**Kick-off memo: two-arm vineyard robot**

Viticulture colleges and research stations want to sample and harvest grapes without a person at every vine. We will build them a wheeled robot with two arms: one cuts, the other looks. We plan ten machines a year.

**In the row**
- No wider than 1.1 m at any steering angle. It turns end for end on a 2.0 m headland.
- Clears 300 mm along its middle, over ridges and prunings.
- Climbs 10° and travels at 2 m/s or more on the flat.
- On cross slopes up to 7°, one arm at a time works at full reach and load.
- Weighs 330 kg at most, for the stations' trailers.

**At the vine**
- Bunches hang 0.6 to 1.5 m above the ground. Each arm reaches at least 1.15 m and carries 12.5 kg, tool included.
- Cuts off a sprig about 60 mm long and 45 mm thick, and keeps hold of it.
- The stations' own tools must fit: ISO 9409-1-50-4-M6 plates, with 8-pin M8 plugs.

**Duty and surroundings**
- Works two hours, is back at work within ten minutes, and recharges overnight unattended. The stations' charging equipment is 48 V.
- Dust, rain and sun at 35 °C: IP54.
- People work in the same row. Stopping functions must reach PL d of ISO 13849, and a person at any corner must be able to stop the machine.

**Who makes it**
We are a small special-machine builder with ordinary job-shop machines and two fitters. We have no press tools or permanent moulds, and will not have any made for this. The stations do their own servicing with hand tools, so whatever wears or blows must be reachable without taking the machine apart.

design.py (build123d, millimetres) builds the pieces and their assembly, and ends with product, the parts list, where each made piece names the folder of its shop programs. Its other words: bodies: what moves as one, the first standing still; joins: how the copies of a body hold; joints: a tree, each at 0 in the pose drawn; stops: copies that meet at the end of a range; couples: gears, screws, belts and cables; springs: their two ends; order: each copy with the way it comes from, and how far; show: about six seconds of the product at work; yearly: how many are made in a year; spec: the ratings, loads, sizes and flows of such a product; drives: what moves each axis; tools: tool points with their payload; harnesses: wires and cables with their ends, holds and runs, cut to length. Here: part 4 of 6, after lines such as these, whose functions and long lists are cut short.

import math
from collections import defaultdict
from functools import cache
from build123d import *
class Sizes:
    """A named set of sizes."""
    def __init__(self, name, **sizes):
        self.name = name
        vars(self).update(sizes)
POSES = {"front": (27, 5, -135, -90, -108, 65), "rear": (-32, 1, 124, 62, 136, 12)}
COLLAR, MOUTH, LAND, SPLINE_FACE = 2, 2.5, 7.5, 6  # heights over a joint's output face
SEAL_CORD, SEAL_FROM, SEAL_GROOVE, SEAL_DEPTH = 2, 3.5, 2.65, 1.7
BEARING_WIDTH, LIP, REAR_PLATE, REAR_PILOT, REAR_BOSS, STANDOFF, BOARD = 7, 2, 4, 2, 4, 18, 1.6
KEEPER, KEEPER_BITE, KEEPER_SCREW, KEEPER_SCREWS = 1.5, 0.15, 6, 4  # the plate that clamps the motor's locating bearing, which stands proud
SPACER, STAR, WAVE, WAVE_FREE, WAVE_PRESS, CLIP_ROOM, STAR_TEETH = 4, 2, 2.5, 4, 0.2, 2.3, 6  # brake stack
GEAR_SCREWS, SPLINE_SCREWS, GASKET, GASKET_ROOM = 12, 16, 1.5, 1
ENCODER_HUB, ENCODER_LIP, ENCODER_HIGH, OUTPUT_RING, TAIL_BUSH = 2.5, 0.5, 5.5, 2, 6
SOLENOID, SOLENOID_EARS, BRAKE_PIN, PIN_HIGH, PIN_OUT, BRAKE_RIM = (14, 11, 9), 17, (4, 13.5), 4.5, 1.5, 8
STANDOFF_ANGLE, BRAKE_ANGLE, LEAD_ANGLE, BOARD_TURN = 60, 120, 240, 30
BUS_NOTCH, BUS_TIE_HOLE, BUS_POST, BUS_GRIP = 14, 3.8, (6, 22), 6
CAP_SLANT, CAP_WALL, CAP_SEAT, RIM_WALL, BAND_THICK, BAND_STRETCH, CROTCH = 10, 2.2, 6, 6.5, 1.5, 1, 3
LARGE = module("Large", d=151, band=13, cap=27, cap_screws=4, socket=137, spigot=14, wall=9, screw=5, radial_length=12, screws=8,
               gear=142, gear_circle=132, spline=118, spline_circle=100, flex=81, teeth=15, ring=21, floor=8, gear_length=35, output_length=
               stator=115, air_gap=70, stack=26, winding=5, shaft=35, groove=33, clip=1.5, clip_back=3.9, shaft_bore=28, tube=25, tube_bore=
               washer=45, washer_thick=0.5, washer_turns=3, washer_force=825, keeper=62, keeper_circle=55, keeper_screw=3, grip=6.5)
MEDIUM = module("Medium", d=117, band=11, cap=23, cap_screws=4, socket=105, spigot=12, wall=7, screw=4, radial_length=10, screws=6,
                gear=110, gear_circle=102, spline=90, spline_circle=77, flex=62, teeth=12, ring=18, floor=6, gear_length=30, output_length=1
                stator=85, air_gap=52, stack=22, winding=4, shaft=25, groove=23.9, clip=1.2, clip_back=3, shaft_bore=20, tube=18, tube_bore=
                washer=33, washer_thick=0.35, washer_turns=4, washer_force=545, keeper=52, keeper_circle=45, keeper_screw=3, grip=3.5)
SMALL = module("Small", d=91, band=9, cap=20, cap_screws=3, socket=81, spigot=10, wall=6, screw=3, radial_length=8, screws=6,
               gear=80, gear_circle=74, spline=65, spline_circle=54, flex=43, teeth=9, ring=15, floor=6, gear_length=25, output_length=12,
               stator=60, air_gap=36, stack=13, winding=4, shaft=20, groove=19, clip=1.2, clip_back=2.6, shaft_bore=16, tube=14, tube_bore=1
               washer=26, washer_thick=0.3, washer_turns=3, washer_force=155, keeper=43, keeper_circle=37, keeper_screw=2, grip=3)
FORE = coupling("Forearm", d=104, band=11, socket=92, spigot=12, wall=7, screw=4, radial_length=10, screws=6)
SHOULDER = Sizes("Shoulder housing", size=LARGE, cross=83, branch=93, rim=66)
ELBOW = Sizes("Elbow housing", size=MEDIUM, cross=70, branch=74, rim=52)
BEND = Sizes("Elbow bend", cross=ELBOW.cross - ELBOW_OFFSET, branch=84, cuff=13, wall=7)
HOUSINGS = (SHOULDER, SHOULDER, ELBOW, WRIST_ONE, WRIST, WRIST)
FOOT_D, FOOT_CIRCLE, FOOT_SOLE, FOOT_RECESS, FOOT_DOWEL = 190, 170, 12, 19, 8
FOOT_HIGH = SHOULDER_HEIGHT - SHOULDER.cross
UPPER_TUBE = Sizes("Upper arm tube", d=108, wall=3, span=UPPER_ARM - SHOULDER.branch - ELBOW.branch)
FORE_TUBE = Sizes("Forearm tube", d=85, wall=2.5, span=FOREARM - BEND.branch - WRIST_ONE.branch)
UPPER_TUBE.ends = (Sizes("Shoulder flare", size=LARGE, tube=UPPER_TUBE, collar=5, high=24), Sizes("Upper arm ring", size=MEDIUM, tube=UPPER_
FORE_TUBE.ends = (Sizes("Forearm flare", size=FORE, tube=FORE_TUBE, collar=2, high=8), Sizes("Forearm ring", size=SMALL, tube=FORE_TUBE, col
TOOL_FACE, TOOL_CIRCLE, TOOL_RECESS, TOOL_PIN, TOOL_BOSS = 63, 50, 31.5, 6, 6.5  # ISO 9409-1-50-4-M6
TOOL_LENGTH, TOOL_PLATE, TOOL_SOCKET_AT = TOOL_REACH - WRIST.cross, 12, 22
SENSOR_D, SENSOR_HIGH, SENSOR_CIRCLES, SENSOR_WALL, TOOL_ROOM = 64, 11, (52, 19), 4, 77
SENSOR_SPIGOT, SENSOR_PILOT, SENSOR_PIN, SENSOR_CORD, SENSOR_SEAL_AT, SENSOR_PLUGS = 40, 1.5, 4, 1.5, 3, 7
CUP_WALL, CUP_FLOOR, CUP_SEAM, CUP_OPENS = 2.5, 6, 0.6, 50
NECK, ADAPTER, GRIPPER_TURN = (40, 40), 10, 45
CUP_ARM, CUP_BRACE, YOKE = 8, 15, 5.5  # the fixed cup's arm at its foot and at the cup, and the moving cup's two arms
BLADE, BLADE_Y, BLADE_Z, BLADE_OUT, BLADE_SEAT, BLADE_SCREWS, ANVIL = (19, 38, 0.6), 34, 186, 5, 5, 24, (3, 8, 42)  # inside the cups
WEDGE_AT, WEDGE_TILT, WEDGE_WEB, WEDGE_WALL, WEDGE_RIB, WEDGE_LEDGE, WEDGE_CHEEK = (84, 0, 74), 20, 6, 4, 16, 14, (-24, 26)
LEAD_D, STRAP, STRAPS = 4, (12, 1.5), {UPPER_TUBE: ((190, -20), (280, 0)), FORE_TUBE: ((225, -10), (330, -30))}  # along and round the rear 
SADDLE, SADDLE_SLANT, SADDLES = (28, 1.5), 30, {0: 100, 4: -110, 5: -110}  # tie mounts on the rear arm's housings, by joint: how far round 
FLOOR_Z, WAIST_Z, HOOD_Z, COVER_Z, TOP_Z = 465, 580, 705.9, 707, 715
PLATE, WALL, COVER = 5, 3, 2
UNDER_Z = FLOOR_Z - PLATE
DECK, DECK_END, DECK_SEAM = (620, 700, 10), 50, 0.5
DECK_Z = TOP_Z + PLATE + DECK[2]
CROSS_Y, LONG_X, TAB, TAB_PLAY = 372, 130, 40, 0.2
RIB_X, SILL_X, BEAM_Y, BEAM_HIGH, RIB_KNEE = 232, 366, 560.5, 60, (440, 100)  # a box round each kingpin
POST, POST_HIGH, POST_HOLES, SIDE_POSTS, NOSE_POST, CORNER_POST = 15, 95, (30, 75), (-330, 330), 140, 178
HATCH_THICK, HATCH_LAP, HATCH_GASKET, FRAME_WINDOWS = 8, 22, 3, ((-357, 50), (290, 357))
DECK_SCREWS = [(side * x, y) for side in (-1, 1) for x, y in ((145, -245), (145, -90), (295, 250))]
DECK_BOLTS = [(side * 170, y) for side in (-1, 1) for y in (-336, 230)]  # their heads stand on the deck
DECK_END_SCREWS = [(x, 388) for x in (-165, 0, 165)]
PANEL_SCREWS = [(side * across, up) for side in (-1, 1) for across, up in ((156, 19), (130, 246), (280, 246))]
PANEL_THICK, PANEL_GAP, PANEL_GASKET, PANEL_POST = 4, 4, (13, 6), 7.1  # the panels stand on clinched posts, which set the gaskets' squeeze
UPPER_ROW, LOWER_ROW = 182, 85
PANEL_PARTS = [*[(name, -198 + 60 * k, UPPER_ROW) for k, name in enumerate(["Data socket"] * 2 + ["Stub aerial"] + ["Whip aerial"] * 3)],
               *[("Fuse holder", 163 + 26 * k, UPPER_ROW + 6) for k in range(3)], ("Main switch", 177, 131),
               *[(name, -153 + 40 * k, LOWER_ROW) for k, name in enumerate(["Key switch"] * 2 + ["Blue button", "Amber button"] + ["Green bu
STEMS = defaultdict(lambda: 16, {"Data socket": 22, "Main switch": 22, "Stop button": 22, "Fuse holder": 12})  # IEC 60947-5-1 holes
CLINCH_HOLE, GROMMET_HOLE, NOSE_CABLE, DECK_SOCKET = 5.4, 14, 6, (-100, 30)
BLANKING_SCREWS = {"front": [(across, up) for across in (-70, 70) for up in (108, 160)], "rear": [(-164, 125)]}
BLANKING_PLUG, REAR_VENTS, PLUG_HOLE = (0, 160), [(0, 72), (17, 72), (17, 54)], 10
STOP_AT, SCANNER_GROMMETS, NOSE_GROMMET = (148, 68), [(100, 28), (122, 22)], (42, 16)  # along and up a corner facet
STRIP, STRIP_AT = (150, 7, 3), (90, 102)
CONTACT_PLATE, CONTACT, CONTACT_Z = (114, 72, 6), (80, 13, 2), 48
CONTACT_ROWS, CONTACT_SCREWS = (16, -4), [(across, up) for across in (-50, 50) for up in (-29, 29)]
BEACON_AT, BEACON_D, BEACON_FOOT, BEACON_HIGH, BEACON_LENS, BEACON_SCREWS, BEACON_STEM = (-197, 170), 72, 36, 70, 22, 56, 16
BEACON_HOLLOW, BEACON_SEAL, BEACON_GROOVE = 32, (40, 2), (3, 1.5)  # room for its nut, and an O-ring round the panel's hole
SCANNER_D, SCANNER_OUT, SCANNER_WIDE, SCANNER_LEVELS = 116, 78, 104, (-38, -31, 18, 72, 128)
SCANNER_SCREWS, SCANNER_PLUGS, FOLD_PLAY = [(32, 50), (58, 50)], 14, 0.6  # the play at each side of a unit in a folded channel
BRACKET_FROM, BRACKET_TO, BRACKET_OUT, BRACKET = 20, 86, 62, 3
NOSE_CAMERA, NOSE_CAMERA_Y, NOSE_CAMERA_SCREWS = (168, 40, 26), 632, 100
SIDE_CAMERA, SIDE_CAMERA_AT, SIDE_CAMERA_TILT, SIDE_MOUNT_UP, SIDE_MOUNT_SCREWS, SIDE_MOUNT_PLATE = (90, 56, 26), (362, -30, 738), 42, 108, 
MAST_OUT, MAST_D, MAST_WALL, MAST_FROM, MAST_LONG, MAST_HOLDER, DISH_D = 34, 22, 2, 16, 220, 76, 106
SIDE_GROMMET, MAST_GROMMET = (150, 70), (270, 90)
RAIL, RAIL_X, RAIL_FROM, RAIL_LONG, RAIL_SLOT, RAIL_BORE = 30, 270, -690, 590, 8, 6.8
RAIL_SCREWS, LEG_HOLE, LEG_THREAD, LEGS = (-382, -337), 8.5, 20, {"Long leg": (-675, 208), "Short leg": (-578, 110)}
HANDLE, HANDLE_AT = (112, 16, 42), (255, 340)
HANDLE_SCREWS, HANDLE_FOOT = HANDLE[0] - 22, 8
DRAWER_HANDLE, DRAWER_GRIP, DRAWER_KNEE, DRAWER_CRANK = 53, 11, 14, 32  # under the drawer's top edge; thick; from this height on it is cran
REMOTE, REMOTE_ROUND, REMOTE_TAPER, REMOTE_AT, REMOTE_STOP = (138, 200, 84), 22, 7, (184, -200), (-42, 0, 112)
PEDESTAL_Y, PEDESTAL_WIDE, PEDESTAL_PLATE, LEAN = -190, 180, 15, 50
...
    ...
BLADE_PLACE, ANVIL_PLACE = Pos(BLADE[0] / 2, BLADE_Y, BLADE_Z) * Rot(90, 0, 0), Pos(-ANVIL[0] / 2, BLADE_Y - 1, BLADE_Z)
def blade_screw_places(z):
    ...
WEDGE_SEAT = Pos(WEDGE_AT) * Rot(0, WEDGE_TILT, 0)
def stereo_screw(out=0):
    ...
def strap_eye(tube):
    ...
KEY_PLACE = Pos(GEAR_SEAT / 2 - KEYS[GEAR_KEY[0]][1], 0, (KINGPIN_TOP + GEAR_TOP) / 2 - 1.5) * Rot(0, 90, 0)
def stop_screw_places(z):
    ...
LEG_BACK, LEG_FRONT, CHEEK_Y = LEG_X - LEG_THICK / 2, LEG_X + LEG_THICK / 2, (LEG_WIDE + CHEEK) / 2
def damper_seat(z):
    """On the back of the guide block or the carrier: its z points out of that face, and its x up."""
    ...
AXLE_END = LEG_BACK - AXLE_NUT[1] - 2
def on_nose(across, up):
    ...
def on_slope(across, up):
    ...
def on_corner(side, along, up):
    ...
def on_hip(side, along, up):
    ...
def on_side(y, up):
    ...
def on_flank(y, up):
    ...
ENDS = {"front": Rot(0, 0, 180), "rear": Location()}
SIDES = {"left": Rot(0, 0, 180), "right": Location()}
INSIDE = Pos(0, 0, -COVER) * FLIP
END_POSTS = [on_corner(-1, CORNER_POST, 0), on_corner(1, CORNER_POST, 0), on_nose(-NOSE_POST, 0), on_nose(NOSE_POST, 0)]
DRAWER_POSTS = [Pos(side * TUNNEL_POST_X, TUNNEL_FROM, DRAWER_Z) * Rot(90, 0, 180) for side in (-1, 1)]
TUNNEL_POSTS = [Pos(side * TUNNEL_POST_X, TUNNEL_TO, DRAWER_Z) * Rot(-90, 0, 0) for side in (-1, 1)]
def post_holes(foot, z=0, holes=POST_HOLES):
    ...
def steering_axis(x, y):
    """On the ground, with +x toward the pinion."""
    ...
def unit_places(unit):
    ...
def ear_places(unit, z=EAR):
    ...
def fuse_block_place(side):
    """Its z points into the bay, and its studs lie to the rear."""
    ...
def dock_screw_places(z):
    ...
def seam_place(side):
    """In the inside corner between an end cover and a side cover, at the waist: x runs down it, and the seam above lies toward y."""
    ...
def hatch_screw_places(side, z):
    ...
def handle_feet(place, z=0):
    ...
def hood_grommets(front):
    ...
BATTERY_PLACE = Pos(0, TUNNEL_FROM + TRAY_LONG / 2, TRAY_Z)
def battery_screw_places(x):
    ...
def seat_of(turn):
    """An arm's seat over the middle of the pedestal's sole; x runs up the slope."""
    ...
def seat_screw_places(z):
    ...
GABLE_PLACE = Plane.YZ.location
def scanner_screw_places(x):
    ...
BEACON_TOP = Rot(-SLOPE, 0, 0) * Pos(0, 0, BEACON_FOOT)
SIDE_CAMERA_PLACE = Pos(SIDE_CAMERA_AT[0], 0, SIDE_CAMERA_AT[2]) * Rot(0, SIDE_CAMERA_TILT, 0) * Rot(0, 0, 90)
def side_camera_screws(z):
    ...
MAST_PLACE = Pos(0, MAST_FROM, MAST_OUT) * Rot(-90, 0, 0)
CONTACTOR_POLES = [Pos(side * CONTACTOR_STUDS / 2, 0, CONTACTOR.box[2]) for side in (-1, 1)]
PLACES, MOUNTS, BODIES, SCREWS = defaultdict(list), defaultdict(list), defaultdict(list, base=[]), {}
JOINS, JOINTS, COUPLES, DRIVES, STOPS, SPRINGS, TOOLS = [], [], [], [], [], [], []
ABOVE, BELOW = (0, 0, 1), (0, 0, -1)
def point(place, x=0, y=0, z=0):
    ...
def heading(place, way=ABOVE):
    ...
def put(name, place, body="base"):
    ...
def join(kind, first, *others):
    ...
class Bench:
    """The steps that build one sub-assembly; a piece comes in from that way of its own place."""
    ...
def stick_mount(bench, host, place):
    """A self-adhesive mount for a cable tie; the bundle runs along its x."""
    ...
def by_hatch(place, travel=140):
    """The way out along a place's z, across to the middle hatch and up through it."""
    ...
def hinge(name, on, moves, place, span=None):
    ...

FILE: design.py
def build_joint(name, h, at, out, fixed, driven):
    """One joint module: at is its housing's place and out its output flange's, on the bodies fixed and driven."""
    s, n, rotor = h.size, h.size.name, f"{name} rotor"
    bench, made = Bench(name, fixed), Sizes(name, housing=h, at=at, out=out, body=fixed)
    made.case = bench.fit(h.name, at)
    races = {f"{n} inner race": rotor, f"{n} outer race": fixed}
    front = bench.unit(races, at * Pos(0, 0, s.front_bearing), BELOW)
    bench.fit(f"{n} keeper", at * Pos(0, 0, s.front_bearing - KEEPER), BELOW)
    bench.screw("Cap", s.keeper_screw, KEEPER_SCREW, [at * place for place in keeper_screw_places(s, s.front_bearing - KEEPER)])
    made.stator = bench.fit(f"{n} stator", at * Pos(0, 0, s.core_from))
    spinning = Bench(rotor, rotor)
    shaft = spinning.fit(f"{n} motor shaft", at)
    made.rotor = spinning.fit(f"{n} rotor", at * Pos(0, 0, s.core_from))
    bush = spinning.fit(f"{n} tail bush", at * Pos(0, 0, s.encoder + ENCODER_HUB - TAIL_BUSH))
    bench.take(spinning, at)
    rear = bench.unit(races, at * Pos(0, 0, s.rear_bearing))
    bench.fit(f"{n} preload washer", at * Pos(0, 0, s.rear_bearing + BEARING_WIDTH - WAVE_PRESS))
    bench.fit(f"{n} rear flange", at)
    bench.fit_all("Standoff", [at * place for place in on_circle(s.post_circle, s.rear + REAR_PLATE, 3, STANDOFF_ANGLE)])
    spacer = bench.fit(f"{n} shaft spacer", at, BELOW, body=rotor)
    gear = [put(f"{n} wave generator", at, rotor), put(f"{n} flexspline", at, fixed), put(f"{n} roller ring", at, fixed), put(f"{n} circular spline", out, driven)]
    made.gear = bench.step(gear, at, BELOW)
    bench.screw("Cap", s.screw, s.gear_length, [at * place for place in on_circle(s.gear_circle, s.ring_from, GEAR_SCREWS, 180 / GEAR_SCREWS, down=True)])
    output = Bench(f"{name} output", driven)
    join("glue", output.fit(f"{n} output flange", out), output.fit(f"{n} cable tube", out, BELOW))
    made.tube = BODIES[driven][-1]
    output.fit(f"{n} seal", out * Pos(0, 0, SEAL_FROM + SEAL_GROOVE / 2), in_place="opened")
    bench.take(output, at, BELOW)
    bench.screw("Cap", s.screw, s.output_length, [out * place for place in on_circle(s.spline_circle, SPLINE_FACE - s.floor, SPLINE_SCREWS, down=True)], driven)
    clutch = {"brake shim": -SPACER, "brake star": 0, "wave washer": STAR - WAVE_PRESS}
    shim, *_ = [bench.fit(f"{n} {part}", at * Pos(0, 0, s.star_at + z), body=rotor) for part, z in clutch.items()]
    bench.fit(f"{n} circlip", at * Pos(0, 0, s.clip_at), body=rotor, in_place="opened")
    coil = at * solenoid_place(s)  # without power the pin springs 4.5 mm on through the flange's rim, in between the star's teeth; it is drawn released and has no joint
    pin = coil * PIN_MOUTH * Pos(0, 0, PIN_OUT) * FLIP
    made.brake = bench.step([put("Brake solenoid", coil, fixed), put("Brake pin", pin, fixed)], at, path=[heading(coil, (PIN_OUT, 0, 0)), heading(coil, (0, 0, 200))])[0]
    bench.screw("Cap", 2.5, 6, solenoid_ears(coil, 1.5))
    ring = bench.fit(f"{n} motor encoder", at * Pos(0, 0, s.encoder), body=rotor)  # both rings are set in removable retaining compound; a puller under this one's rim also lifts the output ring
    join("glue", made.tube, bench.fit(f"{n} output encoder", out * Pos(0, 0, s.encoder + ENCODER_HIGH - OUTPUT_RING), body=driven))
    drive = Bench(f"{name} drive", fixed)
    made.board, made.post = drive.fit(f"{n} drive board", at * Pos(0, 0, s.board) * Rot(0, 0, -BOARD_TURN)), drive.fit("Bus post", at * Pos(s.bus_post, 0, s.board + BOARD), travel=30)
    made.grommet = drive.fit(f"{n} bus grommet", at * Pos(0, 0, s.board), travel=20)
    join("press", made.board, made.post, made.grommet)
    bench.take(drive, at)
    bench.screw("Cap", 3, 6, [at * place for place in on_circle(s.post_circle, s.board + BOARD, 3, STANDOFF_ANGLE)])
    join("press", shaft, front[0], rear[0], spacer, gear[0], bush, shim)
    join("glue", shaft, made.rotor, ring)
    join("glue", made.case, made.stator)
    made.bench = bench
    wire_joint(made)
    return made


def build_tube(name, tube, at, far, body):
    """The ends are bonded in a jig that holds each by its spigot and two of its screw holes, in line and in step."""
    bench, (first, last) = Bench(name, body), tube.ends
    join("glue", bench.fit(tube.name, at * Pos(0, 0, first.high)), bench.fit(first.name, at, BELOW), bench.fit(last.name, far, BELOW))
    return bench


def build_tool_flange(name, at, body):
    bench, made = Bench(name, body), Sizes(name, at=at, face=at * Pos(0, 0, -TOOL_LENGTH) * FLIP)
    made.sensor_at, made.socket_at = at * Pos(0, 0, TOOL_PLATE - TOOL_LENGTH), at * round_about(SMALL.neck, -TOOL_SOCKET_AT, 1)[0]
    housing, made.post = bench.fit("Tool housing", at), bench.fit("Bus post", at * TOOL_POST)
    join("press", housing, made.post)
    sealed = Bench(f"{name} sensor", body)
    made.sensor = sealed.fit("Force sensor", made.sensor_at)
    sealed.fit("Sensor seal", made.sensor_at * Pos(0, 0, SENSOR_SEAL_AT), in_place="opened")
    bench.take(sealed, made.sensor_at, BELOW)
    bench.screw("Cap", 4, 10, [made.sensor_at * place for place in on_circle(SENSOR_CIRCLES[0], SENSOR_HIGH + SENSOR_WALL, 4, 45)])
    flange = bench.fit("Tool flange", made.face)
    bench.screw("Sunk", 4, 10, [made.face * place for place in on_circle(SENSOR_CIRCLES[1], -6, 4)])
    made.socket = bench.fit("Tool socket", made.socket_at)
    join("press", flange, bench.fit("Tool dowel", made.face * Pos(TOOL_CIRCLE / 2, 0, -10)))  # m6 in H7 only sticks, and the tool then shuts it in
    made.bench = bench
    return made


RATINGS = {LARGE: (280, 333, 120), MEDIUM: (135, 157, 180), SMALL: (39, 54, 180)}  # N m without end (motor x ratio x 0.73 at most), N m at the drive's current limit, degrees a second
GEAR_RATIO = 101


def build_arm(arm, seat):
    angles = POSES[arm]
    links = ["base"] + [f"{arm} {link}" for link in ("shoulder", "upper arm", "forearm", "wrist 1", "wrist 2", "hand")]
    turn = [Rot(0, 0, angle + 180 * (k in (1, 2))) for k, angle in enumerate(angles)]
    out = [seat * Pos(0, 0, FOOT_HIGH)]
    out.append(out[0] * turn[0] * branch_of(SHOULDER))
    at = [out[0] * turn[0], out[1] * turn[1]]
    upper = at[1] * branch_of(SHOULDER)
    at.append(upper * Pos(0, 0, UPPER_TUBE.span) * FLIP * branch_of(ELBOW).inverse())
    out.append(at[2] * turn[2])
    fore = out[2] * branch_of(BEND)
    for k in (3, 4, 5):
        at.append((out[-1] if k > 3 else fore * Pos(0, 0, FORE_TUBE.span) * Rot(0, 180, 0)) * branch_of(HOUSINGS[k]).inverse())
        out.append(at[k] * turn[k])
    branch = [place * branch_of(h) for place, h in zip(at, HOUSINGS)]
    joints = []
    for k, h in enumerate(HOUSINGS):
        name, sense, limit = f"{arm} J{k + 1}", -1 if k < 2 else 1, 160 if k == 2 else 360
        fixed, driven = links[k:k + 2][::sense]
        joints.append(build_joint(name, h, at[k], out[k], fixed, driven))
        hinge(name, links[k], links[k + 1], at[k] * Pos(0, 0, h.cross), [-limit - angles[k], limit - angles[k]])
        hinge(f"{name} rotor", fixed, f"{name} rotor", at[k] * Pos(0, 0, h.size.core_from))
        COUPLES.append({"follows": f"{name} rotor", "drive": name, "ratio": sense * GEAR_RATIO, "between": [joints[k].gear[0], joints[k].gear[2 + sense]], "unit": True})
        DRIVES.append({"joint": name, "by": [joints[k].stator, joints[k].rotor], **dict(zip(("rated", "peak", "speed"), RATINGS[h.size])), "brake": True})
    tool = build_tool_flange(f"{arm} tool flange", out[5], links[6])
    ROBOT.fit("Foot seal", seat * Pos(0, 0, -FOOT_GROOVE[1] / 2), travel=30)
    ROBOT.fit("Foot", seat)
    ROBOT.screw("Cap", 8, 25, [seat * place for place in on_circle(FOOT_CIRCLE, FOOT_SOLE, 4, 45)])
    tubes = [build_tube(f"{arm} upper tube", UPPER_TUBE, upper, branch[2], links[2]), build_tube(f"{arm} forearm tube", FORE_TUBE, fore, branch[3], links[3])]
    chain = [(joints[0].bench, LARGE, out[0], ABOVE, 0), (joints[1].bench, LARGE, out[1], ABOVE, 1), (tubes[0], LARGE, upper, ABOVE, 2), (joints[2].bench, MEDIUM, branch[2], BELOW, 2),
             (None, MEDIUM, out[2], BELOW, 3), (tubes[1], FORE, fore, ABOVE, 3), *[(joints[k].bench, SMALL, branch[k], BELOW, k) for k in (3, 4, 5)], (tool.bench, SMALL, out[5], BELOW, 6)]
    bands = []
    for bench, c, socket, way, link in chain:
        if bench:
            ROBOT.take(bench, socket, way, 40)
        else:
            ROBOT.fit(BEND.name, socket, way, 40, links[link])
        ROBOT.screw("Sunk", c.screw, c.radial_length, [socket * place for place in radial_places(c, c.band_seat)], links[link])
        bands.append(ROBOT.fit(f"{c.name} band", socket, body=links[link], in_place="opened"))  # stretched over the screws
    return Sizes(arm, seat=seat, joints=joints, bands=bands, tool=tool, upper=upper, fore=fore, links=links)


def close_arm(arm):
    for joint in arm.joints:
        s, rim = joint.housing.size, joint.at * Pos(0, 0, joint.housing.cross + joint.housing.rim)
        ROBOT.fit(f"{s.name} gasket", rim * Rot(0, -CAP_SLANT, 0), ABOVE, 45, joint.body)
        ROBOT.fit(f"{s.name} cap", rim, tuple(rim_of(joint.housing).z_dir), 45, joint.body)
        ROBOT.screw("Cap", 3, 12, [rim * place for place in cap_screw_places(s, CAP_SEAT)], joint.body, 45)


def fit_tool(arm, name, turn=0):
    face, hand = arm.tool.face, arm.links[6]
    TOOLS.append({"on": f"Tool flange-{len(TOOLS) + 1}", "at": point(face), "payload_kg": 12.5})  # the inertial sensor limits the sideways reach: full for one arm to 8 degrees of slope, for both on level ground
    ROBOT.fit(name, face * Rot(0, 0, turn), travel=30, body=hand)
    ROBOT.screw("Cap", 6, 18, [face * place for place in on_circle(TOOL_CIRCLE, ADAPTER, 4, 45)], hand, 160)
    return face * Rot(0, 0, turn), hand


def build_gripper(arm):
    face, hand = fit_tool(arm, "Gripper neck", GRIPPER_TURN)
    axis = face * JAW_AXIS
    servo = ROBOT.step([put("Servo case", face, hand), put("Servo horn", axis, "jaw")], face, travel=60)
    fixed = Bench("fixed jaw", hand)
    cup, anvil = fixed.fit("Fixed cup", face), fixed.fit("Anvil", face * ANVIL_PLACE, (1, 0, 0), 20)
    join("glue", cup, anvil)
    ROBOT.take(fixed, face, (-1, 0, 0), 50)
    ROBOT.screw("Cap", 2.5, 16, [face * place for place in servo_screw_places(NECK[0] / 2 + CUP_ARM)], hand)
    jaw, seat = Bench("jaw", "jaw"), face * BLADE_PLACE
    jaw.fit("Moving cup", face)
    blade = jaw.fit("Blade", seat, travel=20)
    jaw.screw("Sunk", 3, 8, [seat * place * FLIP for place in blade_screw_places(-BLADE_SEAT)])
    jaw.fit_all("Nut M3", [seat * place for place in blade_screw_places(BLADE[2])], travel=20)
    ROBOT.take(jaw, face, (1, 0, 0), 50)
    ROBOT.screw("Cap", 2.5, 8, [axis * place for place in horn_screw_places(YOKE)], "jaw")
    hinge("gripper", hand, "jaw", axis, [0, CUP_OPENS])
    STOPS.append({"joint": "gripper", "at": 0, "between": [blade, anvil]})
    DRIVES.append({"joint": "gripper", "by": servo, "rated": 2.1, "peak": 7, "speed": 180})  # the peak takes the 3 A that the tool socket gives for a second


def build_camera_head(arm):
    face, hand = fit_tool(arm, "Camera wedge")
    ROBOT.fit("Stereo camera", face * WEDGE_SEAT, travel=30, body=hand)
    ROBOT.screw("Button", 6, 10, [face * WEDGE_SEAT * stereo_screw(WEDGE_WALL)], hand)


def fit_straps(tube, at, link):
    """Gives the holds in the straps' eyes."""
    holds = []
    for along, angle in STRAPS[tube]:
        place = at * Pos(0, 0, along) * Rot(0, 0, angle)
        strap = ROBOT.fit(tube.name.replace("tube", "strap"), place, body=link, in_place="opened")
        join("tie", f"{tube.name}-2", strap)
        holds.append({"by": strap, "at": point(place * strap_eye(tube)), "along": heading(place)})
    return holds


def fit_saddle(joint, angle):
    """Gives the hold on it, which leads aslant from the barrel's mouth to the branch."""
    s = joint.housing.size
    place = joint.at * Rot(0, 0, angle) * Plane.YZ.offset(s.d / 2).location * Pos(0, joint.housing.cross)
    saddle = ROBOT.fit(f"{s.name} saddle", place, travel=30, body=joint.body)
    join("glue", joint.case, saddle)
    slant = place * Rot(0, 0, math.copysign(SADDLE_SLANT, angle))
    return [{"tie": saddle, "at": point(place, z=TIE_MOUNT[1] + LEAD_D / 2 + 0.2), "along": heading(slant, (0, 1, 0))}]


def build_frame():
    """MAG welded, and powder coated as one."""
    floor = ROBOT.fit("Floor", Pos(0, 0, FLOOR_Z))
    walls = ROBOT.fit_all("Long wall", [Pos(side * LONG_X, 0, FLOOR_Z) * Rot(90, 90, 0) for side in (-1, 1)], (0, 1, 0))
    walls += ROBOT.fit_all("Cross wall", [Pos(0, side * CROSS_Y, FLOOR_Z) * Rot(90, 0, 0) for side in (-1, 1)], (0, 1, 0), 300)
    feet = [turn * foot for turn in ENDS.values() for foot in END_POSTS + [on_side(y, 0) for y in SIDE_POSTS]]
    join("weld", floor, *walls, *ROBOT.fit_all("Post", [foot * Pos(0, 0, -COVER) for foot in feet], (0, 1, 0)))
    for strip in ROBOT.fit_all("Tie strip", [Pos(0, y, TIE_STRIP_Z) for y in TIE_STRIPS]):
        join("weld", strip, *walls[:2])
    for turn, wall in zip(ENDS.values(), walls[2:]):
        beam = ROBOT.fit("Beam", turn * Pos(0, BEAM_Y, FLOOR_Z) * Rot(90, 0, 0), (0, 1, 0), 300)
        join("weld", floor, beam)
        for name, x in (("Rib", RIB_X), ("Sill", SILL_X)):
            for rib in ROBOT.fit_all(name, [turn * Pos(side * x, 0, FLOOR_Z) * Plane.YZ.location for side in (-1, 1)], (0, 1, 0), 300):
                join("weld", rib, floor, wall, beam)
                walls += [rib] * (name == "Rib")
    join("weld", ROBOT.fit("Top frame", Pos(0, 0, TOP_Z)), *walls)
    tunnel = ROBOT.fit("Tunnel", Location(), BELOW)
    join("weld", tunnel, floor, *ROBOT.fit_all("Tunnel post", DRAWER_POSTS + TUNNEL_POSTS, (0, 1, 0)))
    join("weld", ROBOT.fit("Lintel", Pos(0, TUNNEL_FROM, UNDER_Z) * Rot(90, 0, 0)), tunnel, floor)
    join("glue", tunnel, *ROBOT.fit_all("Glide", [Pos(side * 60, TUNNEL_FROM + TRAY_LONG / 2, TUNNEL_Z) for side in (-1, 1)], (0, -1, 0), 800))


def build_drawer():
    bench, front = Bench("battery drawer"), Pos(0, TUNNEL_FROM, DRAWER_Z) * Rot(90, 0, 0)
    join("weld", bench.fit("Battery tray", Location()), bench.fit("Drawer front", front))
    bench.fit("Drawer handle", front * Pos(0, -DRAWER_HANDLE, DRAWER_PLATE))
    bench.screw("Cap", 6, 14, handle_feet(front * Pos(0, -DRAWER_HANDLE, 0) * FLIP))
    bench.fit("Battery", BATTERY_PLACE)
    bench.screw("Button", 5, 12, [BATTERY_PLACE * place for place in battery_screw_places(TRAY_HALF + COVER)])
    ROBOT.take(bench, front, travel=800)
    ROBOT.screw("Button", 5, 12, [hole for post in DRAWER_POSTS for hole in post_holes(post, DRAWER_PLATE, TUNNEL_POST_HOLES)])


def close_tunnel():
    ROBOT.fit("Tunnel end", Pos(0, TUNNEL_TO, UNDER_Z) * Rot(90, 0, 0), BELOW)
    ROBOT.screw("Button", 5, 10, [hole for post in TUNNEL_POSTS for hole in post_holes(post, COVER, TUNNEL_POST_HOLES)])


def build_steering(name, axis, leg, turned, steered):
    fork, pinion = f"{name} fork", f"{name} pinion"
    housing = ROBOT.fit("Kingpin housing", axis, BELOW)
    ROBOT.fit("Centring ring", axis * Pos(0, 0, FLOOR_Z))
    ROBOT.screw("Cap", 6, 20, [axis * place for place in on_circle(KINGPIN_CIRCLE, FLOOR_Z + CENTRING_RING, 4, 45)])
    races = {"Steering inner race": fork, "Steering outer race": "base"}
    inner, outer = zip(ROBOT.unit(races, axis * Pos(0, 0, KINGPIN_Z), BELOW), ROBOT.unit(races, axis * Pos(0, 0, KINGPIN_TOP) * FLIP, BELOW))
    seal = ROBOT.fit("Kingpin seal", axis * Pos(0, 0, SPINDLE_FACE), BELOW, 30)
    spindle = ROBOT.fit("Spindle", leg, BELOW, body=fork)
    join("press", housing, *outer, seal)
    join("press", spindle, *inner, ROBOT.fit("Spindle plug", leg * Pos(0, 0, SPINDLE_PLUG_Z), BELOW, 60, fork))
    ROBOT.fit("Gear key", leg * KEY_PLACE, travel=30, body=fork)
    wheel = Bench(f"{name} steering gear", fork)
    gear = wheel.fit("Steering gear", leg * Pos(0, 0, KINGPIN_TOP))
    pin = wheel.fit("Stop pin", axis * Rot(0, 0, 180 + steered) * Pos(STOP_CIRCLE / 2, 0, GEAR_TOP - STOP_PIN_LONG / 2))
    join("press", gear, pin)
    ROBOT.take(wheel, leg)
    ROBOT.fit("Lock nut", leg * Pos(0, 0, GEAR_TOP), body=fork)  # sets the bearings free of play
    ROBOT.fit("Gear case", axis * Pos(0, 0, FLOOR_Z), path=[[0, 0, POST_HIGH + 3], heading(axis, (-30, 0, 0)), [0, 0, 200]])
    ROBOT.screw("Cap", 5, 70, [axis * Pos(x, y, FLOOR_Z + CASE_HIGH) for x, y in CASE_SCREWS])
    stops = ROBOT.screw("Cap", STOP_PIN, 16, [axis * place for place in stop_screw_places(FLOOR_Z + CASE_HIGH)])  # straight ahead is taught midway between them
    STOPS.extend({"joint": f"{name} steering", "at": side * STEER_RANGE - steered, "between": [pin, stop]} for side, stop in zip((1, -1), stops))
    ROBOT.fit("Tie post", Pos(-math.copysign(TIE_POST_AT, axis.position.X), 0, FLOOR_Z + CASE_HIGH) * axis)
    bench, motor, ratio = Bench(f"{name} steering drive"), axis * Pos(GEAR_CENTRES, 0, FLOOR_Z + CASE_HIGH), GEAR_TEETH / PINION_TEETH
    mesh = Rot(0, 0, 180 + 180 / PINION_TEETH - ratio * turned)
    unit = bench.step([put("Steering motor", motor), put("Steering motor shaft", motor * mesh, pinion)], motor)
    low = axis * Pos(GEAR_CENTRES, 0, KINGPIN_TOP) * mesh
    small = bench.fit("Pinion", low, BELOW, body=pinion)
    bench.fit("Pinion washer", low * FLIP, body=pinion)
    bench.screw("Cap", 5, 12, [low * FLIP * Pos(0, 0, 1.5)], pinion)
    ROBOT.take(bench, axis, path=[[0, 0, TOP_Z - FLOOR_Z - CASE_HIGH - MOTOR_LONG - 1], heading(axis, (-20, 0, 0)), [0, 0, 200]])  # the pinion passes through the motor's pilot bore
    ROBOT.screw("Cap", 4, 14, [motor * place for place in on_circle(MOTOR_CIRCLE, 6, 4, 45)], path=[[0, 0, MOTOR_LONG + 20], heading(axis, (-20, 0, 0)), [0, 0, 200]])
    hinge(pinion, "base", pinion, motor)
    COUPLES.append({"follows": pinion, "drive": f"{name} steering", "ratio": -ratio, "between": [small, gear]})
    DRIVES.append({"joint": f"{name} steering", "by": unit, "rated": 20, "peak": 50, "speed": 180, "brake": True})


def build_leg(name, leg):
    fork, slider = f"{name} fork", f"{name} carrier"
    bench, guide = Bench(f"{name} leg", slider), Bench(f"{name} guide", fork)

    def rods(z):
        return [leg * Pos(LEG_X, side * ROD_Y, z) for side in (-1, 1)]

    carrier = bench.fit("Wheel carrier", leg * Pos(LEG_X, 0, CARRIER_Z))
    guides = bench.fit_all("Guide rod", rods(CARRIER_Z + CARRIER_HIGH))
    join("press", carrier, *guides)
    bench.fit_all("Spring seat", rods(CARRIER_Z + CARRIER_HIGH))
    bumpers = bench.fit_all("Bump stop", rods(SPRING_FROM))
    for rod, bumper in zip(guides, bumpers):
        join("press", rod, bumper)
    for spring, place in zip(bench.fit_all("Spring", rods(SPRING_FROM)), rods(SPRING_FROM)):
        SPRINGS.append({"copy": spring, "from": [slider, point(place)], "to": [fork, point(place, z=SPRING_FITTED)]})
    block = guide.fit("Guide block", leg * Pos(LEG_X, 0, BLOCK_Z))
    sleeves = guide.fit_all("Guide sleeve", rods(0), BELOW)
    join("press", block, *sleeves)
    for part, out in (("Guide bush", 0), ("Rod wiper", WIPER[1])):
        for ends in (rods(BORE_FROM - out), [place * FLIP for place in rods(BORE_TO + out)]):
            for sleeve, copy in zip(sleeves, guide.fit_all(part, ends, BELOW, 40)):
                join("press", sleeve, copy)
    rings, buffers = guide.fit_all("Stop ring", rods(SLEEVE_FROM), BELOW, 40), guide.fit_all("Rebound buffer", rods(BLOCK_Z + BLOCK_HIGH), travel=40)
    for sleeve, ring, buffer in zip(sleeves, rings, buffers):
        join("press", sleeve, ring, buffer)
    bench.take(guide, leg)
    washers = bench.fit_all("Rod washer", rods(ROD_TOP))
    bench.screw("Button", ROD_SCREW, 16, rods(ROD_TOP + ROD_WASHER))
    eyes = {body: leg * Pos(LEG_X, 0, 0) * damper_seat(z) for body, z in ((fork, DAMPER_TO), (slider, DAMPER_FROM))}
    bench.step([put("Damper", eyes[fork], fork), put("Damper rod", eyes[slider], slider)], eyes[fork], travel=40)
    for body, eye in eyes.items():
        bench.screw("Cap", 6, 35, [eye * Pos(0, 0, DAMPER_EYE[1])], body)
    for side in (-1, 1):
        bench.fit("Cheek", leg * Pos(0, side * CHEEK_Y, DISC_Z) * Rot(90, 0, 0), (0, 0, -side), body=fork)
        bench.screw("Button", 6, 20, [leg * Pos(LEG_X + x, side * (CHEEK_Y + CHEEK / 2), BLOCK_Z + z) * Rot(-90 * side, 0, 0) for x, z in CHEEK_SIDE_SCREWS], fork)
    bench.fit("Steering disc", leg * Pos(0, 0, DISC_Z), body=fork)
    clip = leg * Pos(CLIP_X, 0, SPINDLE_Z)
    bench.fit("Cable clip", clip, body=fork)
    bench.screw("Button", 5, 10, [clip * Pos(0, CLIP[2], CLIP[1])], fork)
    bench.screw("Cap", 6, 20, [leg * Pos(x, side * CHEEK_Y, SPINDLE_Z - 6) for x in CHEEK_TOP_SCREWS for side in (-1, 1)], fork)
    ROBOT.take(bench, leg, BELOW, 100)
    ROBOT.screw("Cap", 8, 20, [leg * place for place in on_circle(DISC_CIRCLE, DISC_Z + DISC_SUNK, 4, 45, down=True)], fork)
    JOINTS.append({"name": f"{name} suspension", "type": "slide", "on": fork, "moves": slider, "at": point(rods(BLOCK_Z)[0]), "axis": ABOVE, "range": [-DROOP, BUMP]})
    STOPS.extend({"joint": f"{name} suspension", "at": end, "between": pieces} for end, *pieces in ((-DROOP, washers[0], buffers[0]), (BUMP, bumpers[0], rings[0])))


def build_wheel(name, axle):
    wheel, slider = f"{name} wheel", f"{name} carrier"
    bench, shod = Bench(wheel, wheel), Bench(f"{name} tyre", wheel)
    motor = bench.unit({"Hub axle": slider, "Hub shell": wheel}, axle)
    join("press", shod.fit("Tyre", axle), *shod.fit_all("Rim half", [axle, axle * FLIP]))
    bench.take(shod, axle)
    bench.screw("Cap", 6, 16, [axle * place for place in on_circle(HUB_CIRCLE, RIM_SKIN, 6)])
    bench.fit("Hub cap", axle)
    bench.screw("Cap", 4, 10, [axle * place for place in on_circle(HUB_CAP_CIRCLE, HUB_WIDE / 2 + 4, 3, 30)])
    ROBOT.take(bench, axle)
    ROBOT.fit("Axle nut", axle * Pos(0, 0, LEG_BACK) * FLIP, travel=30, body=slider)
    ROBOT.fit("Hub plug", axle * Pos(0, 0, AXLE_END) * FLIP * Rot(0, 0, 180 + HUB_PLUG_LEAN), travel=12, body=slider)
    hinge(wheel, slider, wheel, axle)
    DRIVES.append({"joint": wheel, "by": motor, "rated": 36, "peak": 70, "speed": 795, "brake": True})


def build_corner(name, x, y):
    axis, steered = steering_axis(x, y), x * y * STEERED
    turned = 90 - 90 * x + steered + 90 * y
    leg = axis * Rot(0, 0, turned)
    hinge(f"{name} steering", "base", f"{name} fork", axis * Pos(0, 0, UNDER_Z), [-STEER_RANGE - steered, STEER_RANGE - steered])
    build_steering(name, axis, leg, turned, steered)
    build_leg(name, leg)
    build_wheel(name, leg * Pos(0, 0, AXLE_Z) * Rot(0, 90, 0))
    return leg

def build_electrics():
    """Drives are reached through the panels, controllers and filters behind the side covers, fuses, contactors and computer through the middle hatch."""
    ROBOT.fit("Nose camera", Pos(0, -NOSE_CAMERA_Y, UNDER_Z), BELOW, 40)
    ROBOT.screw("Cap", 5, 12, [Pos(side * NOSE_CAMERA_SCREWS / 2, 10 - NOSE_CAMERA_Y, FLOOR_Z) for side in (-1, 1)])
    dock = Pos(0, DOCK_Y, FLOOR_Z)
    ROBOT.fit("Battery socket", dock, travel=150)
    ROBOT.screw("Cap", 4, 10, [dock * place for place in dock_screw_places(DOCK_FLANGE[2])])
    for unit in (*UNITS.values(), CONTACTOR, FAN, OUTLET):
        for place in unit_places(unit):
            hatch = by_hatch(place) if unit.name in ("Router", "Contactor") else {}
            sideways = {"Arm controller": [[math.copysign(250, place.position.X), 0, 0]], "Computer": [[0, 0, 60], [0, 190, 0], [0, 0, 250]]}.get(unit.name)
            ROBOT.fit(unit.name, place, travel=150, **({"path": sideways} if sideways else hatch))
            ROBOT.screw("Cap", 4, 8, [place * ear for ear in ear_places(unit)], **hatch)
    ROBOT.fit("Link bar", unit_places(CONTACTOR)[0] * CONTACTOR_POLES[1], travel=30)
    ROBOT.fit_all("Nut M6", [place * pole * Pos(0, 0, LINK_BAR[1]) for place, pole in zip(unit_places(CONTACTOR), CONTACTOR_POLES[::-1])], travel=30)
    ROBOT.fit_all("Board post", [Pos(x, POWER_BOARD_Y + y, FLOOR_Z) for x, y in POWER_POSTS])
    ROBOT.fit("Power board", Pos(0, POWER_BOARD_Y, FLOOR_Z + STANDOFF), travel=260)
    ROBOT.screw("Cap", 3, 6, [Pos(x, POWER_BOARD_Y + y, FLOOR_Z + STANDOFF + BOARD) for x, y in POWER_POSTS])
    for place in map(fuse_block_place, (-1, 1)):
        ROBOT.fit(FUSE_BLOCK.name, place, **by_hatch(place))
        ROBOT.screw("Cap", 4, 8, [place * ear for ear in ear_places(FUSE_BLOCK)], **by_hatch(place))


def fit_grommets():
    """They are split, and go round their cables."""
    ROBOT.fit_all("Grommet", [ENDS["front"] * place for place in hood_grommets(True)[len(SCANNER_GROMMETS):]], travel=20)
    ROBOT.fit_all("Small grommet", [turn * place for turn in ENDS.values() for place in hood_grommets(False)] + [SIDES["left"] * side_grommet(-1), side_grommet(1)], travel=20)
    ROBOT.fit("Coax grommet", on_side(*MAST_GROMMET), travel=20)


def fit_clinch_nuts(bench, sheet, places, through=COVER):
    join("press", sheet, *bench.fit_all("Clinch nut", [place * Pos(0, 0, -through) * FLIP for place in places], travel=20))


def fit_panel_nut(bench, stem, place, through=COVER):
    bench.fit(f"Panel nut M{stem}", place * Pos(0, 0, -through) * FLIP, travel=40)


def build_end(end, turn):
    """Apron and hood are TIG welded along their seam, and the coaming all round from inside."""
    front, bench = end == "front", Bench(f"{end} cover")
    apron, hood = bench.fit(f"{end.title()} apron", turn), bench.fit(f"{end.title()} hood", turn)
    join("weld", apron, hood)
    join("weld", hood, bench.fit("Coaming", turn * on_slope(0, 0) * Pos(0, 0, PANEL_GAP - 0.5), travel=40))
    join("press", hood, *bench.fit_all("Clinch post", [turn * on_slope(*spot) * INSIDE for spot in PANEL_SCREWS], travel=20))
    for side in (-1, 1):
        bench.unit({"Stop button": None, "Stop knob": None}, turn * on_hip(side, *STOP_AT))
        fit_panel_nut(bench, STEMS["Stop button"], turn * on_hip(side, *STOP_AT))
        join("glue", apron, bench.fit("Light strip", turn * on_corner(side, *STRIP_AT)))
        stick_mount(bench, apron, turn * on_corner(side, 30, 62) * INSIDE)
        join("glue", apron, bench.fit("Seam cord", turn * seam_place(side), (0, 1, 0), 20))
    if front:
        plate = turn * on_nose(0, CONTACT_Z)
        fit_clinch_nuts(bench, apron, [plate * Pos(*spot, 0) for spot in CONTACT_SCREWS])
        bench.step([put("Contact plate", plate)] + [put("Contact bar", plate * Pos(0, row, CONTACT_PLATE[2])) for row in CONTACT_ROWS], plate)
        bench.screw("Button", 4, 12, [plate * Pos(*spot, CONTACT_PLATE[2]) for spot in CONTACT_SCREWS])
    else:
        join("press", apron, *bench.fit_all("Breather", [turn * on_nose(*spot) for spot in REAR_VENTS], travel=20))
    ROBOT.take(bench, turn, (0, 1, 0), 250)
    ROBOT.screw("Button", 5, 10, [turn * hole for foot in END_POSTS[1:] for hole in post_holes(foot)])
    bracket = turn * END_POSTS[0]
    ROBOT.fit("Scanner bracket", bracket)
    ROBOT.screw("Button", 5, 12, post_holes(bracket, BRACKET))
    ROBOT.unit({"Scanner optics": None, "Scanner head": None}, bracket)
    ROBOT.screw("Button", 5, 10, [bracket * place for place in scanner_screw_places(SCANNER_WIDE / 2 + FOLD_PLAY + BRACKET)])


def side_grommet(side):
    return on_flank(side * (SIDE_CAMERA_AT[1] + SIDE_GROMMET[0]), SIDE_GROMMET[1])


def build_side(name, turn):
    side, bench = 1 if name == "right" else -1, Bench(f"{name} side")
    cover, camera = bench.fit(f"{name.title()} cover", turn), turn * Pos(0, side * SIDE_CAMERA_AT[1], 0)
    sole, table = camera * on_flank(0, SIDE_MOUNT_UP), camera * SIDE_CAMERA_PLACE
    fit_clinch_nuts(bench, cover, [sole * place for place in side_camera_screws(0)])
    mount = bench.fit("Camera mount", camera, (1, 0, 0))
    bench.screw("Button", 4, 12, [sole * place for place in side_camera_screws(SIDE_MOUNT_PLATE)])
    join("press", mount, *bench.fit_all("Insert", [table * place for place in side_camera_screws(0)]))  # knurled and melted in
    bench.fit("Side camera", table)
    bench.screw("Cap", 4, 10, [table * place for place in side_camera_screws(4)])
    ROBOT.take(bench, turn, (1, 0, 0))
    ROBOT.screw("Button", 5, 10, [turn * hole for y in SIDE_POSTS[:-1 if side > 0 else None] for hole in post_holes(on_side(y, 0))])


def build_mast():
    foot = on_side(SIDE_POSTS[-1], 0)
    ROBOT.fit("Mast holder", foot)
    mast = ROBOT.fit("Mast", foot * MAST_PLACE)
    ROBOT.screw("Cap", 5, 60, post_holes(foot, MAST_OUT + 16))
    join("glue", mast, ROBOT.fit("Satellite aerial", foot * MAST_PLACE * Pos(0, 0, MAST_LONG)))


def build_panel(end, turn):
    join("glue", f"{end.title()} hood-1", ROBOT.fit("Panel gasket", turn * on_slope(0, 0), travel=60))
    bench, sheet = Bench(f"{end} panel"), turn * on_slope(0, 0) * Pos(0, 0, PANEL_GAP)
    panel, blanks = bench.fit(f"{end.title()} panel", sheet), [sheet * Pos(*spot, PANEL_THICK) for spot in BLANKING_SCREWS[end]]
    fit_clinch_nuts(bench, panel, blanks, PANEL_THICK)
    bench.screw("Button", 4, 10, blanks)
    if end == "front":
        join("press", panel, bench.fit("Blanking plug", sheet * Pos(*BLANKING_PLUG, PANEL_THICK), travel=20))
        lamp, sole = Bench("beacon"), sheet * Pos(*BEACON_AT, PANEL_THICK)
        screws = [sole * Pos(side * BEACON_SCREWS / 2, 0, 0) * FLIP for side in (-1, 1)]
        join("press", lamp.fit("Beacon foot", sole), *lamp.fit_all("Insert", screws))  # knurled and melted in
        lamp.unit({"Beacon": None, "Beacon lens": None}, sole * BEACON_TOP)
        fit_panel_nut(lamp, BEACON_STEM, sole * BEACON_TOP, 4)
        lamp.fit("Beacon seal", sole * Pos(0, 0, BEACON_GROOVE[1] / 2), BELOW, 30)
        bench.take(lamp, sole)
        bench.screw("Button", 4, 10, [place * Pos(0, 0, PANEL_THICK) for place in screws])
    else:
        for name, *spot in PANEL_PARTS:
            bench.fit(name, sheet * Pos(*spot, PANEL_THICK), travel=40)
            fit_panel_nut(bench, STEMS[name], sheet * Pos(*spot, PANEL_THICK), PANEL_THICK)
        stick_mount(bench, panel, sheet * Pos(-108, UPPER_ROW - 4, 0) * FLIP * Rot(0, 0, 90))
        wire_control_panel(bench)
    ROBOT.take(bench, sheet, travel=60)
    ROBOT.screw("Button", 4, 10, [sheet * Pos(*spot, PANEL_THICK) for spot in PANEL_SCREWS])


def build_deck():
    """Gables, ends and ridge are TIG welded all along; the arms' seats are screwed on, metal to metal, and then sealed all round.
    Pedestal and deck are bedded on a sealant that stays soft."""
    bench, pedestal, middle = Bench("deck"), Bench("pedestal"), Pos(0, PEDESTAL_Y, DECK_Z)
    ridge = pedestal.fit("Ridge", middle * Pos(0, 0, RIDGE_Z) * Rot(0, 0, 90))
    gables = pedestal.fit_all("Gable", [middle * Pos(side * GABLE_X, 0, 0) * GABLE_PLACE for side in (-1, 1)], (0, -1, 0))
    ends = pedestal.fit_all("Pedestal end", [middle * turn * Pos(0, EAVE_Y, 0) * Rot(-90, 0, -90) for turn in ENDS.values()])
    for plate in [ridge] + ends:
        join("weld", plate, *gables)
    seats = {end: middle * seat_of(turn) for end, turn in ENDS.items()}
    for seat, end in zip(seats.values(), ends):
        plate = pedestal.fit("Arm seat", seat)
        join("press", plate, *pedestal.fit_all("Foot dowel", [seat * place for place in on_circle(FOOT_CIRCLE, -13, 2)]))
        pedestal.screw("Cap", 6, 20, [seat * place for place in seat_screw_places(-7)])
        join("glue", pedestal.fit("Seat seal", seat, in_place="poured"), plate, ridge, end, *gables)
    bench.fit("Deck", Pos(0, 0, DECK_Z))
    bench.take(pedestal, middle)
    bench.screw("Cap", 8, 25, [middle * Pos(side * GABLE_X, y, -DECK[2]) * FLIP for side in (-1, 1) for y in GABLE_BOLTS])
    handles = [Pos(side * HANDLE_AT[0], HANDLE_AT[1], DECK_Z) for side in (-1, 1)]
    bench.fit_all("Deck handle", handles)
    bench.screw("Cap", 6, 16, [foot for handle in handles for foot in handle_feet(handle, HANDLE_FOOT)])
    bench.fit("Deck socket", Pos(*DECK_SOCKET, DECK_Z))
    fit_panel_nut(bench, STEMS["Deck socket"], Pos(*DECK_SOCKET, DECK_Z), DECK[2])
    ROBOT.take(bench, middle)
    ROBOT.screw("Sunk", 5, 16, [Pos(x, y, DECK_Z) for x, y in DECK_SCREWS])
    ROBOT.screw("Cap", 6, 16, [Pos(x, y, DECK_Z) for x, y in DECK_BOLTS])
    for end, turn in ENDS.items():
        ROBOT.fit(f"{end.title()} deck end", turn * Pos(0, 0, DECK_Z), travel=40)
        ROBOT.screw("Sunk", 5, 16, [turn * Pos(x, y, DECK_Z) for x, y in DECK_END_SCREWS])
    return seats


def build_deck_fittings():
    frame = Pos(0, 0, TOP_Z + PLATE)
    ROBOT.fit("Side hatch gasket", frame * Pos(0, 0, HATCH_GASKET) * Rot(0, 180, 0), BELOW, 60)
    ROBOT.fit("Side hatch gasket", frame, travel=60)
    ROBOT.fit("Middle hatch gasket", frame, travel=60)
    for name, side in (("Left", -1), ("Middle", 0), ("Right", 1)):
        ROBOT.fit(f"{name} hatch", Pos(0, 0, DECK_Z), travel=60)
        ROBOT.screw("Sunk", 5, 16, hatch_screw_places(side, DECK_Z), travel=100)
    for name, side in (("Left", -1), ("Right", 1)):
        bench, rail = Bench(f"{name.lower()} rail"), Pos(side * RAIL_X, 0, DECK_Z)
        bench.fit("Rail", rail * Pos(0, RAIL_FROM, RAIL / 2) * Rot(-90, 0, 0))
        for leg, (y, _) in LEGS.items():
            bench.fit(leg, rail * Pos(0, y, 0), BELOW)
            bench.fit("Leg washer", rail * Pos(0, y, RAIL))
            bench.screw("Button", 8, 45, [rail * Pos(0, y, RAIL + 2)])
        ROBOT.take(bench, rail, travel=100)
        ROBOT.fit_all("Rail washer", [rail * Pos(0, y, RAIL) for y in RAIL_SCREWS], travel=20)
        ROBOT.screw("Button", 6, 40, [rail * Pos(0, y, RAIL + 1.6) for y in RAIL_SCREWS])
    sole = Pos(*REMOTE_AT, DECK_Z)
    remote = ROBOT.step([put("Remote case", sole), put("Remote guard", sole), put("Remote belt", sole), put("Remote stop knob", sole * Pos(REMOTE_STOP))], sole)
    join("rests", remote[0], "Deck-1", "Right hatch-1")


# ================================================================ wiring
# BAT    48 V 65 A    battery with its 70 A fuse -> drawer socket -> contactors and left fuse block; the main switch opens the pack's wake loop with one pole
#                     and the dock's lead with the other, and all behind it is dead, on the dock too
#                     left block -> two arm controllers (20 A each), MAIN (5 A), and the nose contacts' 8 A of charge through that pole and an ideal diode (10 A)
#                     an arm draws 16 A without end and 25 A for seconds, while the base stands; a 5 A fuse on its elbow's board guards the wrists' wires
# DRIVE  48 V 62 A    BAT through two contactors in series -> right fuse block -> four wheel drives (20 A each, 13 A drawn), four steering drives (5 A, 2.5 A drawn)
#                     the safety relay first fills the drives' capacitors (4 mF) through the power board's relay and 47 ohms (1 A, 1 s; 5 A fuse), and closes
#                     the contactors once that board reads DRIVE within 1 V of BAT; it gives up after 2 s
#                     over 56 V a chopper on the right block (20 A) burns the braking energy, 920 J from full speed, when the pack is full or cut off
# LOGIC  48 V 3 A     MAIN through a 4 A panel fuse -> converter, and the power board's own controller
# PC24   24 V 3 A     converter through a 4 A panel fuse -> computer, router, radio receiver, inertial sensor; the cameras take 5 V from the computer's USB
# AUX24  24 V 3 A     converter through a 4 A panel fuse -> safety relay, scanners, the drives' isolated logic, fans, light strips, beacon, panel buttons (2.1 A in all)
# Stop:  four buttons in series, both scanners and the radio, each on two channels -> safety relay -> one output and one mirror contact for each contactor,
#        and two channels each of emergency stop (RUN) and guard stop (GUARD) for each arm controller; the drives brake on its CAN message, and the contactors open 1 s later
# Radio: the receiver puts the joysticks' commands on CAN, beside its two stop channels
# Field: the relay picks the scanners' fields for travel or for the row; with the MUTE and MANUAL keys it lets the base creep, or be pushed, out of a tripped field
# Base:  each hub and steering motor has phases, sensors and brake on one loom to its own CAN drive; all brakes hold without power
# Arms:  one 48 V and RS-485 bus from the controller through all six joints to the tool; each joint's board drives its motor and brake and reads both encoders
FREE = {  # free lengths from end to hold to end, run by run
    "left return": (275,), "left feed": (245,), "contactor feed": (100,), "right feed": (150,), "right return": (275,), "wake loop": (260,), "board supply": (240,), "precharge": (170,),
    "front drive supply": (290, 265, 265, 175, 145, 210), "front arm supply": (245,), "rear drive supply": (365, 210, 145, 175, 265, 285), "rear arm supply": (385,),
    "stops": (95, 230, 300, 250, 300), "fans": (120, 280, 315), "converter": (105, 195), "safety relay": (140,), "sensors": (105, 245), "computer": (215, 135, 100),
    "front drives": (115, 265, 255, 165, 150, 220), "front arm network": (295,), "rear drives": (185, 205, 205, 145, 175, 270), "rear arm network": (355,), "computer network": (185,),
    "hub": (270, 135, 20, 125, 240, 65, 70), "steering": (195,), "side camera": (565,), "front cover trunk": (120, 265, 41), "front cover": (60, 365, 185, 85, 260, 270, 185, 85),
    "front scanner network": (300, 265, 510), "rear cover trunk": (185, 205, 41), "rear cover": (60, 270, 185, 85, 260, 365, 185, 85), "rear scanner network": (105, 205, 485),
    "charge contacts": (155, 265, 305, 345, 235, 230), "nose camera 1": (125, 285, 265, 780), "nose camera 2": (125, 285, 265, 765),
    "control panel": (230, 150, 170, 145, 180, 220, 265, 305, 350, 395, 390, 420, 450, 405), "beacon": (120, 265, 250), "control panel trunk": (210, 205, 41),
    "panel network": (130, 235, 165), "panel USB": (85, 140), "radio aerial": (120, 285, 205, 130), "aerial 1": (350, 130), "aerial 2": (345, 145), "aerial 3": (345, 175),
    "satellite aerial": (625, 110), "Large motor": (85,), "Large brake": (32,), "Medium motor": (70,), "Medium brake": (32,), "Small motor": (65,), "Small brake": (32,),
    "base bus": (205, 615, 65), "shoulder bus": (44, 380, 65), "upper arm bus": (44, 580, 42), "forearm bus": (65, 735, 31),
    "wrist 1 bus": (50, 240, 30), "wrist 2 bus": (50, 240, 30), "wrist 3 bus": (50, 215, 55),
    "tool lead": (35,), "gripper": (245,), "deck socket": (180, 225), "wrist camera": (1200, 950, 100, 640, 110, 820, 700, 760)}
HARNESSES = []
MAIN, POWER, SIGNAL = "25 mm2 silicone", "AWG20 silicone", "AWG24 silicone"


def end_on(copy, by, place, **words):
    return {"on": copy, "by": by, "at": point(place), "out": heading(place), "row": heading(place, (1, 0, 0)), **words}


def socket(name, which, k=0, **words):
    unit = UNITS[name]
    by, x, y = unit.sockets[which]
    return end_on(f"{name}-{k + 1}", by, unit_places(unit)[k] * Pos(x, y, unit.box[2]), **words)


def header(ref, board="Power board-1", **words):
    return {"board": board, "ref": ref, **words}


def lane(k, y, d=4):
    """A tie on one of a strip's bridges, counted from the middle."""
    return {"tie": f"Tie strip-{TIE_STRIPS.index(y) + 1}", "at": [k * TIE_PITCH, y, TIE_STRIP_Z + WALL + d / 2 + 0.2], "along": [0, 1, 0]}


def mount(host, d=4, which=0):
    copy, place = MOUNTS[host][which]
    return {"tie": copy, "at": point(place, z=TIE_MOUNT[1] + d / 2 + 0.2), "along": heading(place, (1, 0, 0))}


def harness(name, ends, *runs, bench=None, like=None, **words):
    """A run lists ends, holds and points, and may end in its cover; like names the harness whose lengths it shares."""
    holds, lengths, laid = {}, iter(FREE.get(like or name, ())), []
    for run in runs:
        cover, via = None if isinstance(run[-1], dict) or run[-1] in ends else run.pop(), []
        for k, stop in enumerate(run, 1):
            if isinstance(stop, dict):
                stop, hold = next((key for key, other in holds.items() if other == stop), f"tie {len(holds) + 1}"), stop
                holds[stop] = hold
            via += [stop, next(lengths, 0)] if isinstance(stop, str) and k < len(run) else [stop]
        laid.append({"via": via, "cover": cover} if cover else via)
    HARNESSES.append({"name": name, "after": (bench or ROBOT).steps[-1]["put"][-1], "ends": ends, "holds": holds, "runs": laid, **words})


def leads(ref, first, end, *kinds, start="board"):
    """Wires from a power board socket's pins, from first onward, to an end's pins from 1 onward."""
    nets = POWER_SOCKETS[ref][3][first - 1:]
    return [[net, f"{start}.{first + k}", f"{end}.{k + 1}", *kind] for k, (net, kind) in enumerate(zip(nets, kinds)) if net]


def pair(size, amps):
    return (f"{size} red", amps), (f"{size} black", amps)


def signals(count):
    return [(f"{SIGNAL} {colour}", 0.1) for colour in ("white", "blue", "yellow", "green", "violet", "grey", "orange", "brown") * 3][:count]


def straight(nets, kinds, first="a", last="b"):
    return [[net, f"{first}.{k}", f"{last}.{k}", *kind] for k, (net, kind) in enumerate(zip(nets, kinds), 1)]


def cable(name, kind, d, a, b, *way, like=None):
    harness(name, {"a": a, "b": b}, ["a", *way, "b"], like=like, cables=[{"kind": kind, "d": d, "from": "a", "to": "b", "amps": 0.5 * ("USB" in kind)}])


def inline(ref, place, mate):
    """One half of the plug pair at which a cover parts from the frame; it has the pins of that socket on the power board."""
    return {"by": f"Micro-Fit 2x{len(POWER_SOCKETS[ref][3]) // 2}", "at": point(place), "out": heading(place), "row": [1, 0, 0], "mates": mate}


def parting(k, y):
    """The place of a plug pair, in line with a lane, beyond the cross wall; its z points to the cover."""
    return Pos(k * TIE_PITCH, y * (CROSS_Y + 35), TIE_STRIP_Z + 7) * Rot(-90 * y, 0, 0)


def trunk(name, ref, k, y, kinds):
    """From the power board along a lane to a cover's plug pair."""
    ends = {"board": header(ref), "plug": inline(ref, parting(k, y) * FLIP, f"{name}.plug")}
    harness(f"{name} trunk", ends, ["board", lane(k, TIE_STRIPS[1 + (y > 0)], 7), lane(k, 360 * y, 7), "plug", "ties"], wires=leads(ref, 1, "plug", *kinds))


def polar(at, radius, angle, z):
    return point(at * Rot(0, 0, angle), radius, 0, z)


def wire_joint(joint):
    s, at = joint.housing.size, joint.at
    winding = at * on_circle(2 * s.lead_radius, s.core_from + s.stack + s.winding, 1, LEAD_ANGLE)[0] * Rot(0, 0, 90)
    size = {LARGE: "AWG14 PTFE", MEDIUM: "AWG16 PTFE", SMALL: "AWG22 silicone"}[s]
    harness(f"{joint.name} motor", {"a": end_on(joint.stator, "lead", winding, pitch=(s.lead_hole - 1) / 3), "b": header("J3", joint.board, fitted_in_place=True)},
            ["a", polar(at, s.lead_radius, LEAD_ANGLE, s.board + 14), "b", "white sleeve"], bench=joint.bench, like=f"{s.name} motor",
            wires=straight("UVW", [(f"{size} {colour}", s.amps) for colour in ("red", "white", "black")]))
    harness(f"{joint.name} brake", {"a": end_on(joint.brake, "lead", at * solenoid_place(s) * Pos(5, 0, SOLENOID[2]) * Rot(0, 0, 90), pitch=1.3), "b": header("J4", joint.board)},
            ["a", polar(at, s.solenoid_radius + 5, BRAKE_ANGLE, s.board + 8), "b"], bench=joint.bench, like=f"{s.name} brake", wires=straight(("+12V", "BRAKE"), pair("AWG26 silicone", 0.2)))


def bus_plug(joint, ref):
    return header(ref, joint.board, keyed="by size" if joint.housing.size is MEDIUM else "either socket will do")


def through_tube(joint, *curl):
    """A bus plug, and the way from it through the board's grommet, down the cable tube and on round the coupling's hollow."""
    s = joint.housing.size
    grip = {"by": joint.grommet, "at": point(joint.at, z=s.board + BOARD), "along": heading(joint.at)}
    return bus_plug(joint, "J2"), [point(joint.at, z=s.board + 18), grip, point(joint.at, z=5)] + [point(joint.out, x * s.hollow, y * s.hollow, 3 - s.spigot) for x, y in curl]


def through_branch(joint):
    """A bus plug, and the way from it past its tie and through the board's notch into the branch."""
    s = joint.housing.size
    beside = BUS_POST[0] / 2 + (2.2 if s is SMALL else 3.9)
    tie = {"tie": joint.post, "at": point(joint.at, s.bus_post, beside, s.board + BOARD + BUS_POST[1] - 3), "along": heading(joint.at)}
    return bus_plug(joint, "J1"), [tie, point(joint.at, s.board_d / 2 - 4, 0, s.board - 2), point(joint.at, s.d / 2 + 2, 0, s.rear + REAR_PLATE + 7)]


def wire_arm(arm, k, side):
    """The bus is held at both sides of each joint. Between the holds the power wires and the twisted data pair lie loose in a braid, or twisted together in the upper arm,
    and a curl of slack in each short link shares the joint's turn."""
    j, tool, curl = arm.joints, arm.tool, ((0.15, -0.2), (0.35, 0), (0.2, 0.32), (-0.15, 0.3))
    controller = socket("Arm controller", "arm", k), [[side * 180, -40, 648], [side * 115, -50, 625], lane(7 * side, -107, 8), [side * 25, PEDESTAL_Y, DECK_Z], point(arm.seat, z=-40)]
    tie = {"tie": tool.post, "at": point(tool.at * TOOL_POST, BUS_POST[0] / 2 + 2.2, 0, 12), "along": heading(tool.at, (0, 1, 0))}
    sensor = end_on(tool.sensor, "Micro-Fit 2x2", tool.sensor_at * SENSOR_BUS), [point(tool.at, -14, -18, -14), tie]
    links = (("base", controller, [], through_tube(j[0]), "AWG16", 15), ("shoulder", through_branch(j[0]), [], through_tube(j[1], *curl), "AWG16", 15),
             ("upper arm", through_branch(j[1]), [point(arm.upper, z=UPPER_TUBE.span / 2)], through_branch(j[2]), "AWG16", 15),
             ("forearm", through_tube(j[2]), [point(j[2].out, 10, 0, -50), point(arm.fore, z=10)], through_branch(j[3]), "AWG20", 4.2),
             ("wrist 1", through_tube(j[3], *curl), [], through_branch(j[4]), "AWG22", 4.2), ("wrist 2", through_tube(j[4], *curl), [], through_branch(j[5]), "AWG22", 4.2),
             ("wrist 3", through_tube(j[5], *curl), [], sensor, "AWG22", 0.5))
    for (name, (a, out), between, (b, back), size, amps), band in zip(links, (0, 1, 3, 6, 7, 8, 8)):  # each is threaded as its joint goes on
        data = [(f"{'AWG26' if 'wrist' in name else 'AWG24'} silicone twisted pair {colour}", 0.05) for colour in ("white", "blue")]
        if size == "AWG16":
            wires = straight(HEAVY_BUS, [wire for line in data for wire in (*pair(f"{size} silicone", amps / 2), line)])
        else:
            wires = straight(("WRISTS>+48V", *BUS[1:]) if name == "forearm" else BUS, [*pair(f"{size} silicone", amps), *data])
        way = ["a", *out, *between, *back[::-1], "b"]
        first, last = [n for n, stop in enumerate(way) if isinstance(stop, dict)]
        harness(f"{arm.name} {name} bus", {"a": a, "b": b}, way[:first + 1] + ["ties"] * (name == "base"), way[first:last + 1] + ["twisted" if name == "upper arm" else "braid"], way[last:],
                like=f"{name} bus", after=arm.bands[band], wires=wires)
    harness(f"{arm.name} tool lead", {"a": end_on(tool.sensor, "JST PH 5", tool.sensor_at * SENSOR_TOOL, fitted_in_place=True), "b": end_on(tool.socket, "lead", tool.socket_at * Pos(0, 0, -8) * FLIP * Rot(0, 0, 90), pitch=1.2)},
            ["a", "b"], bench=tool.bench, like="tool lead", wires=straight(TOOL_BUS, [*pair("AWG26 silicone", 1.5), *data]))
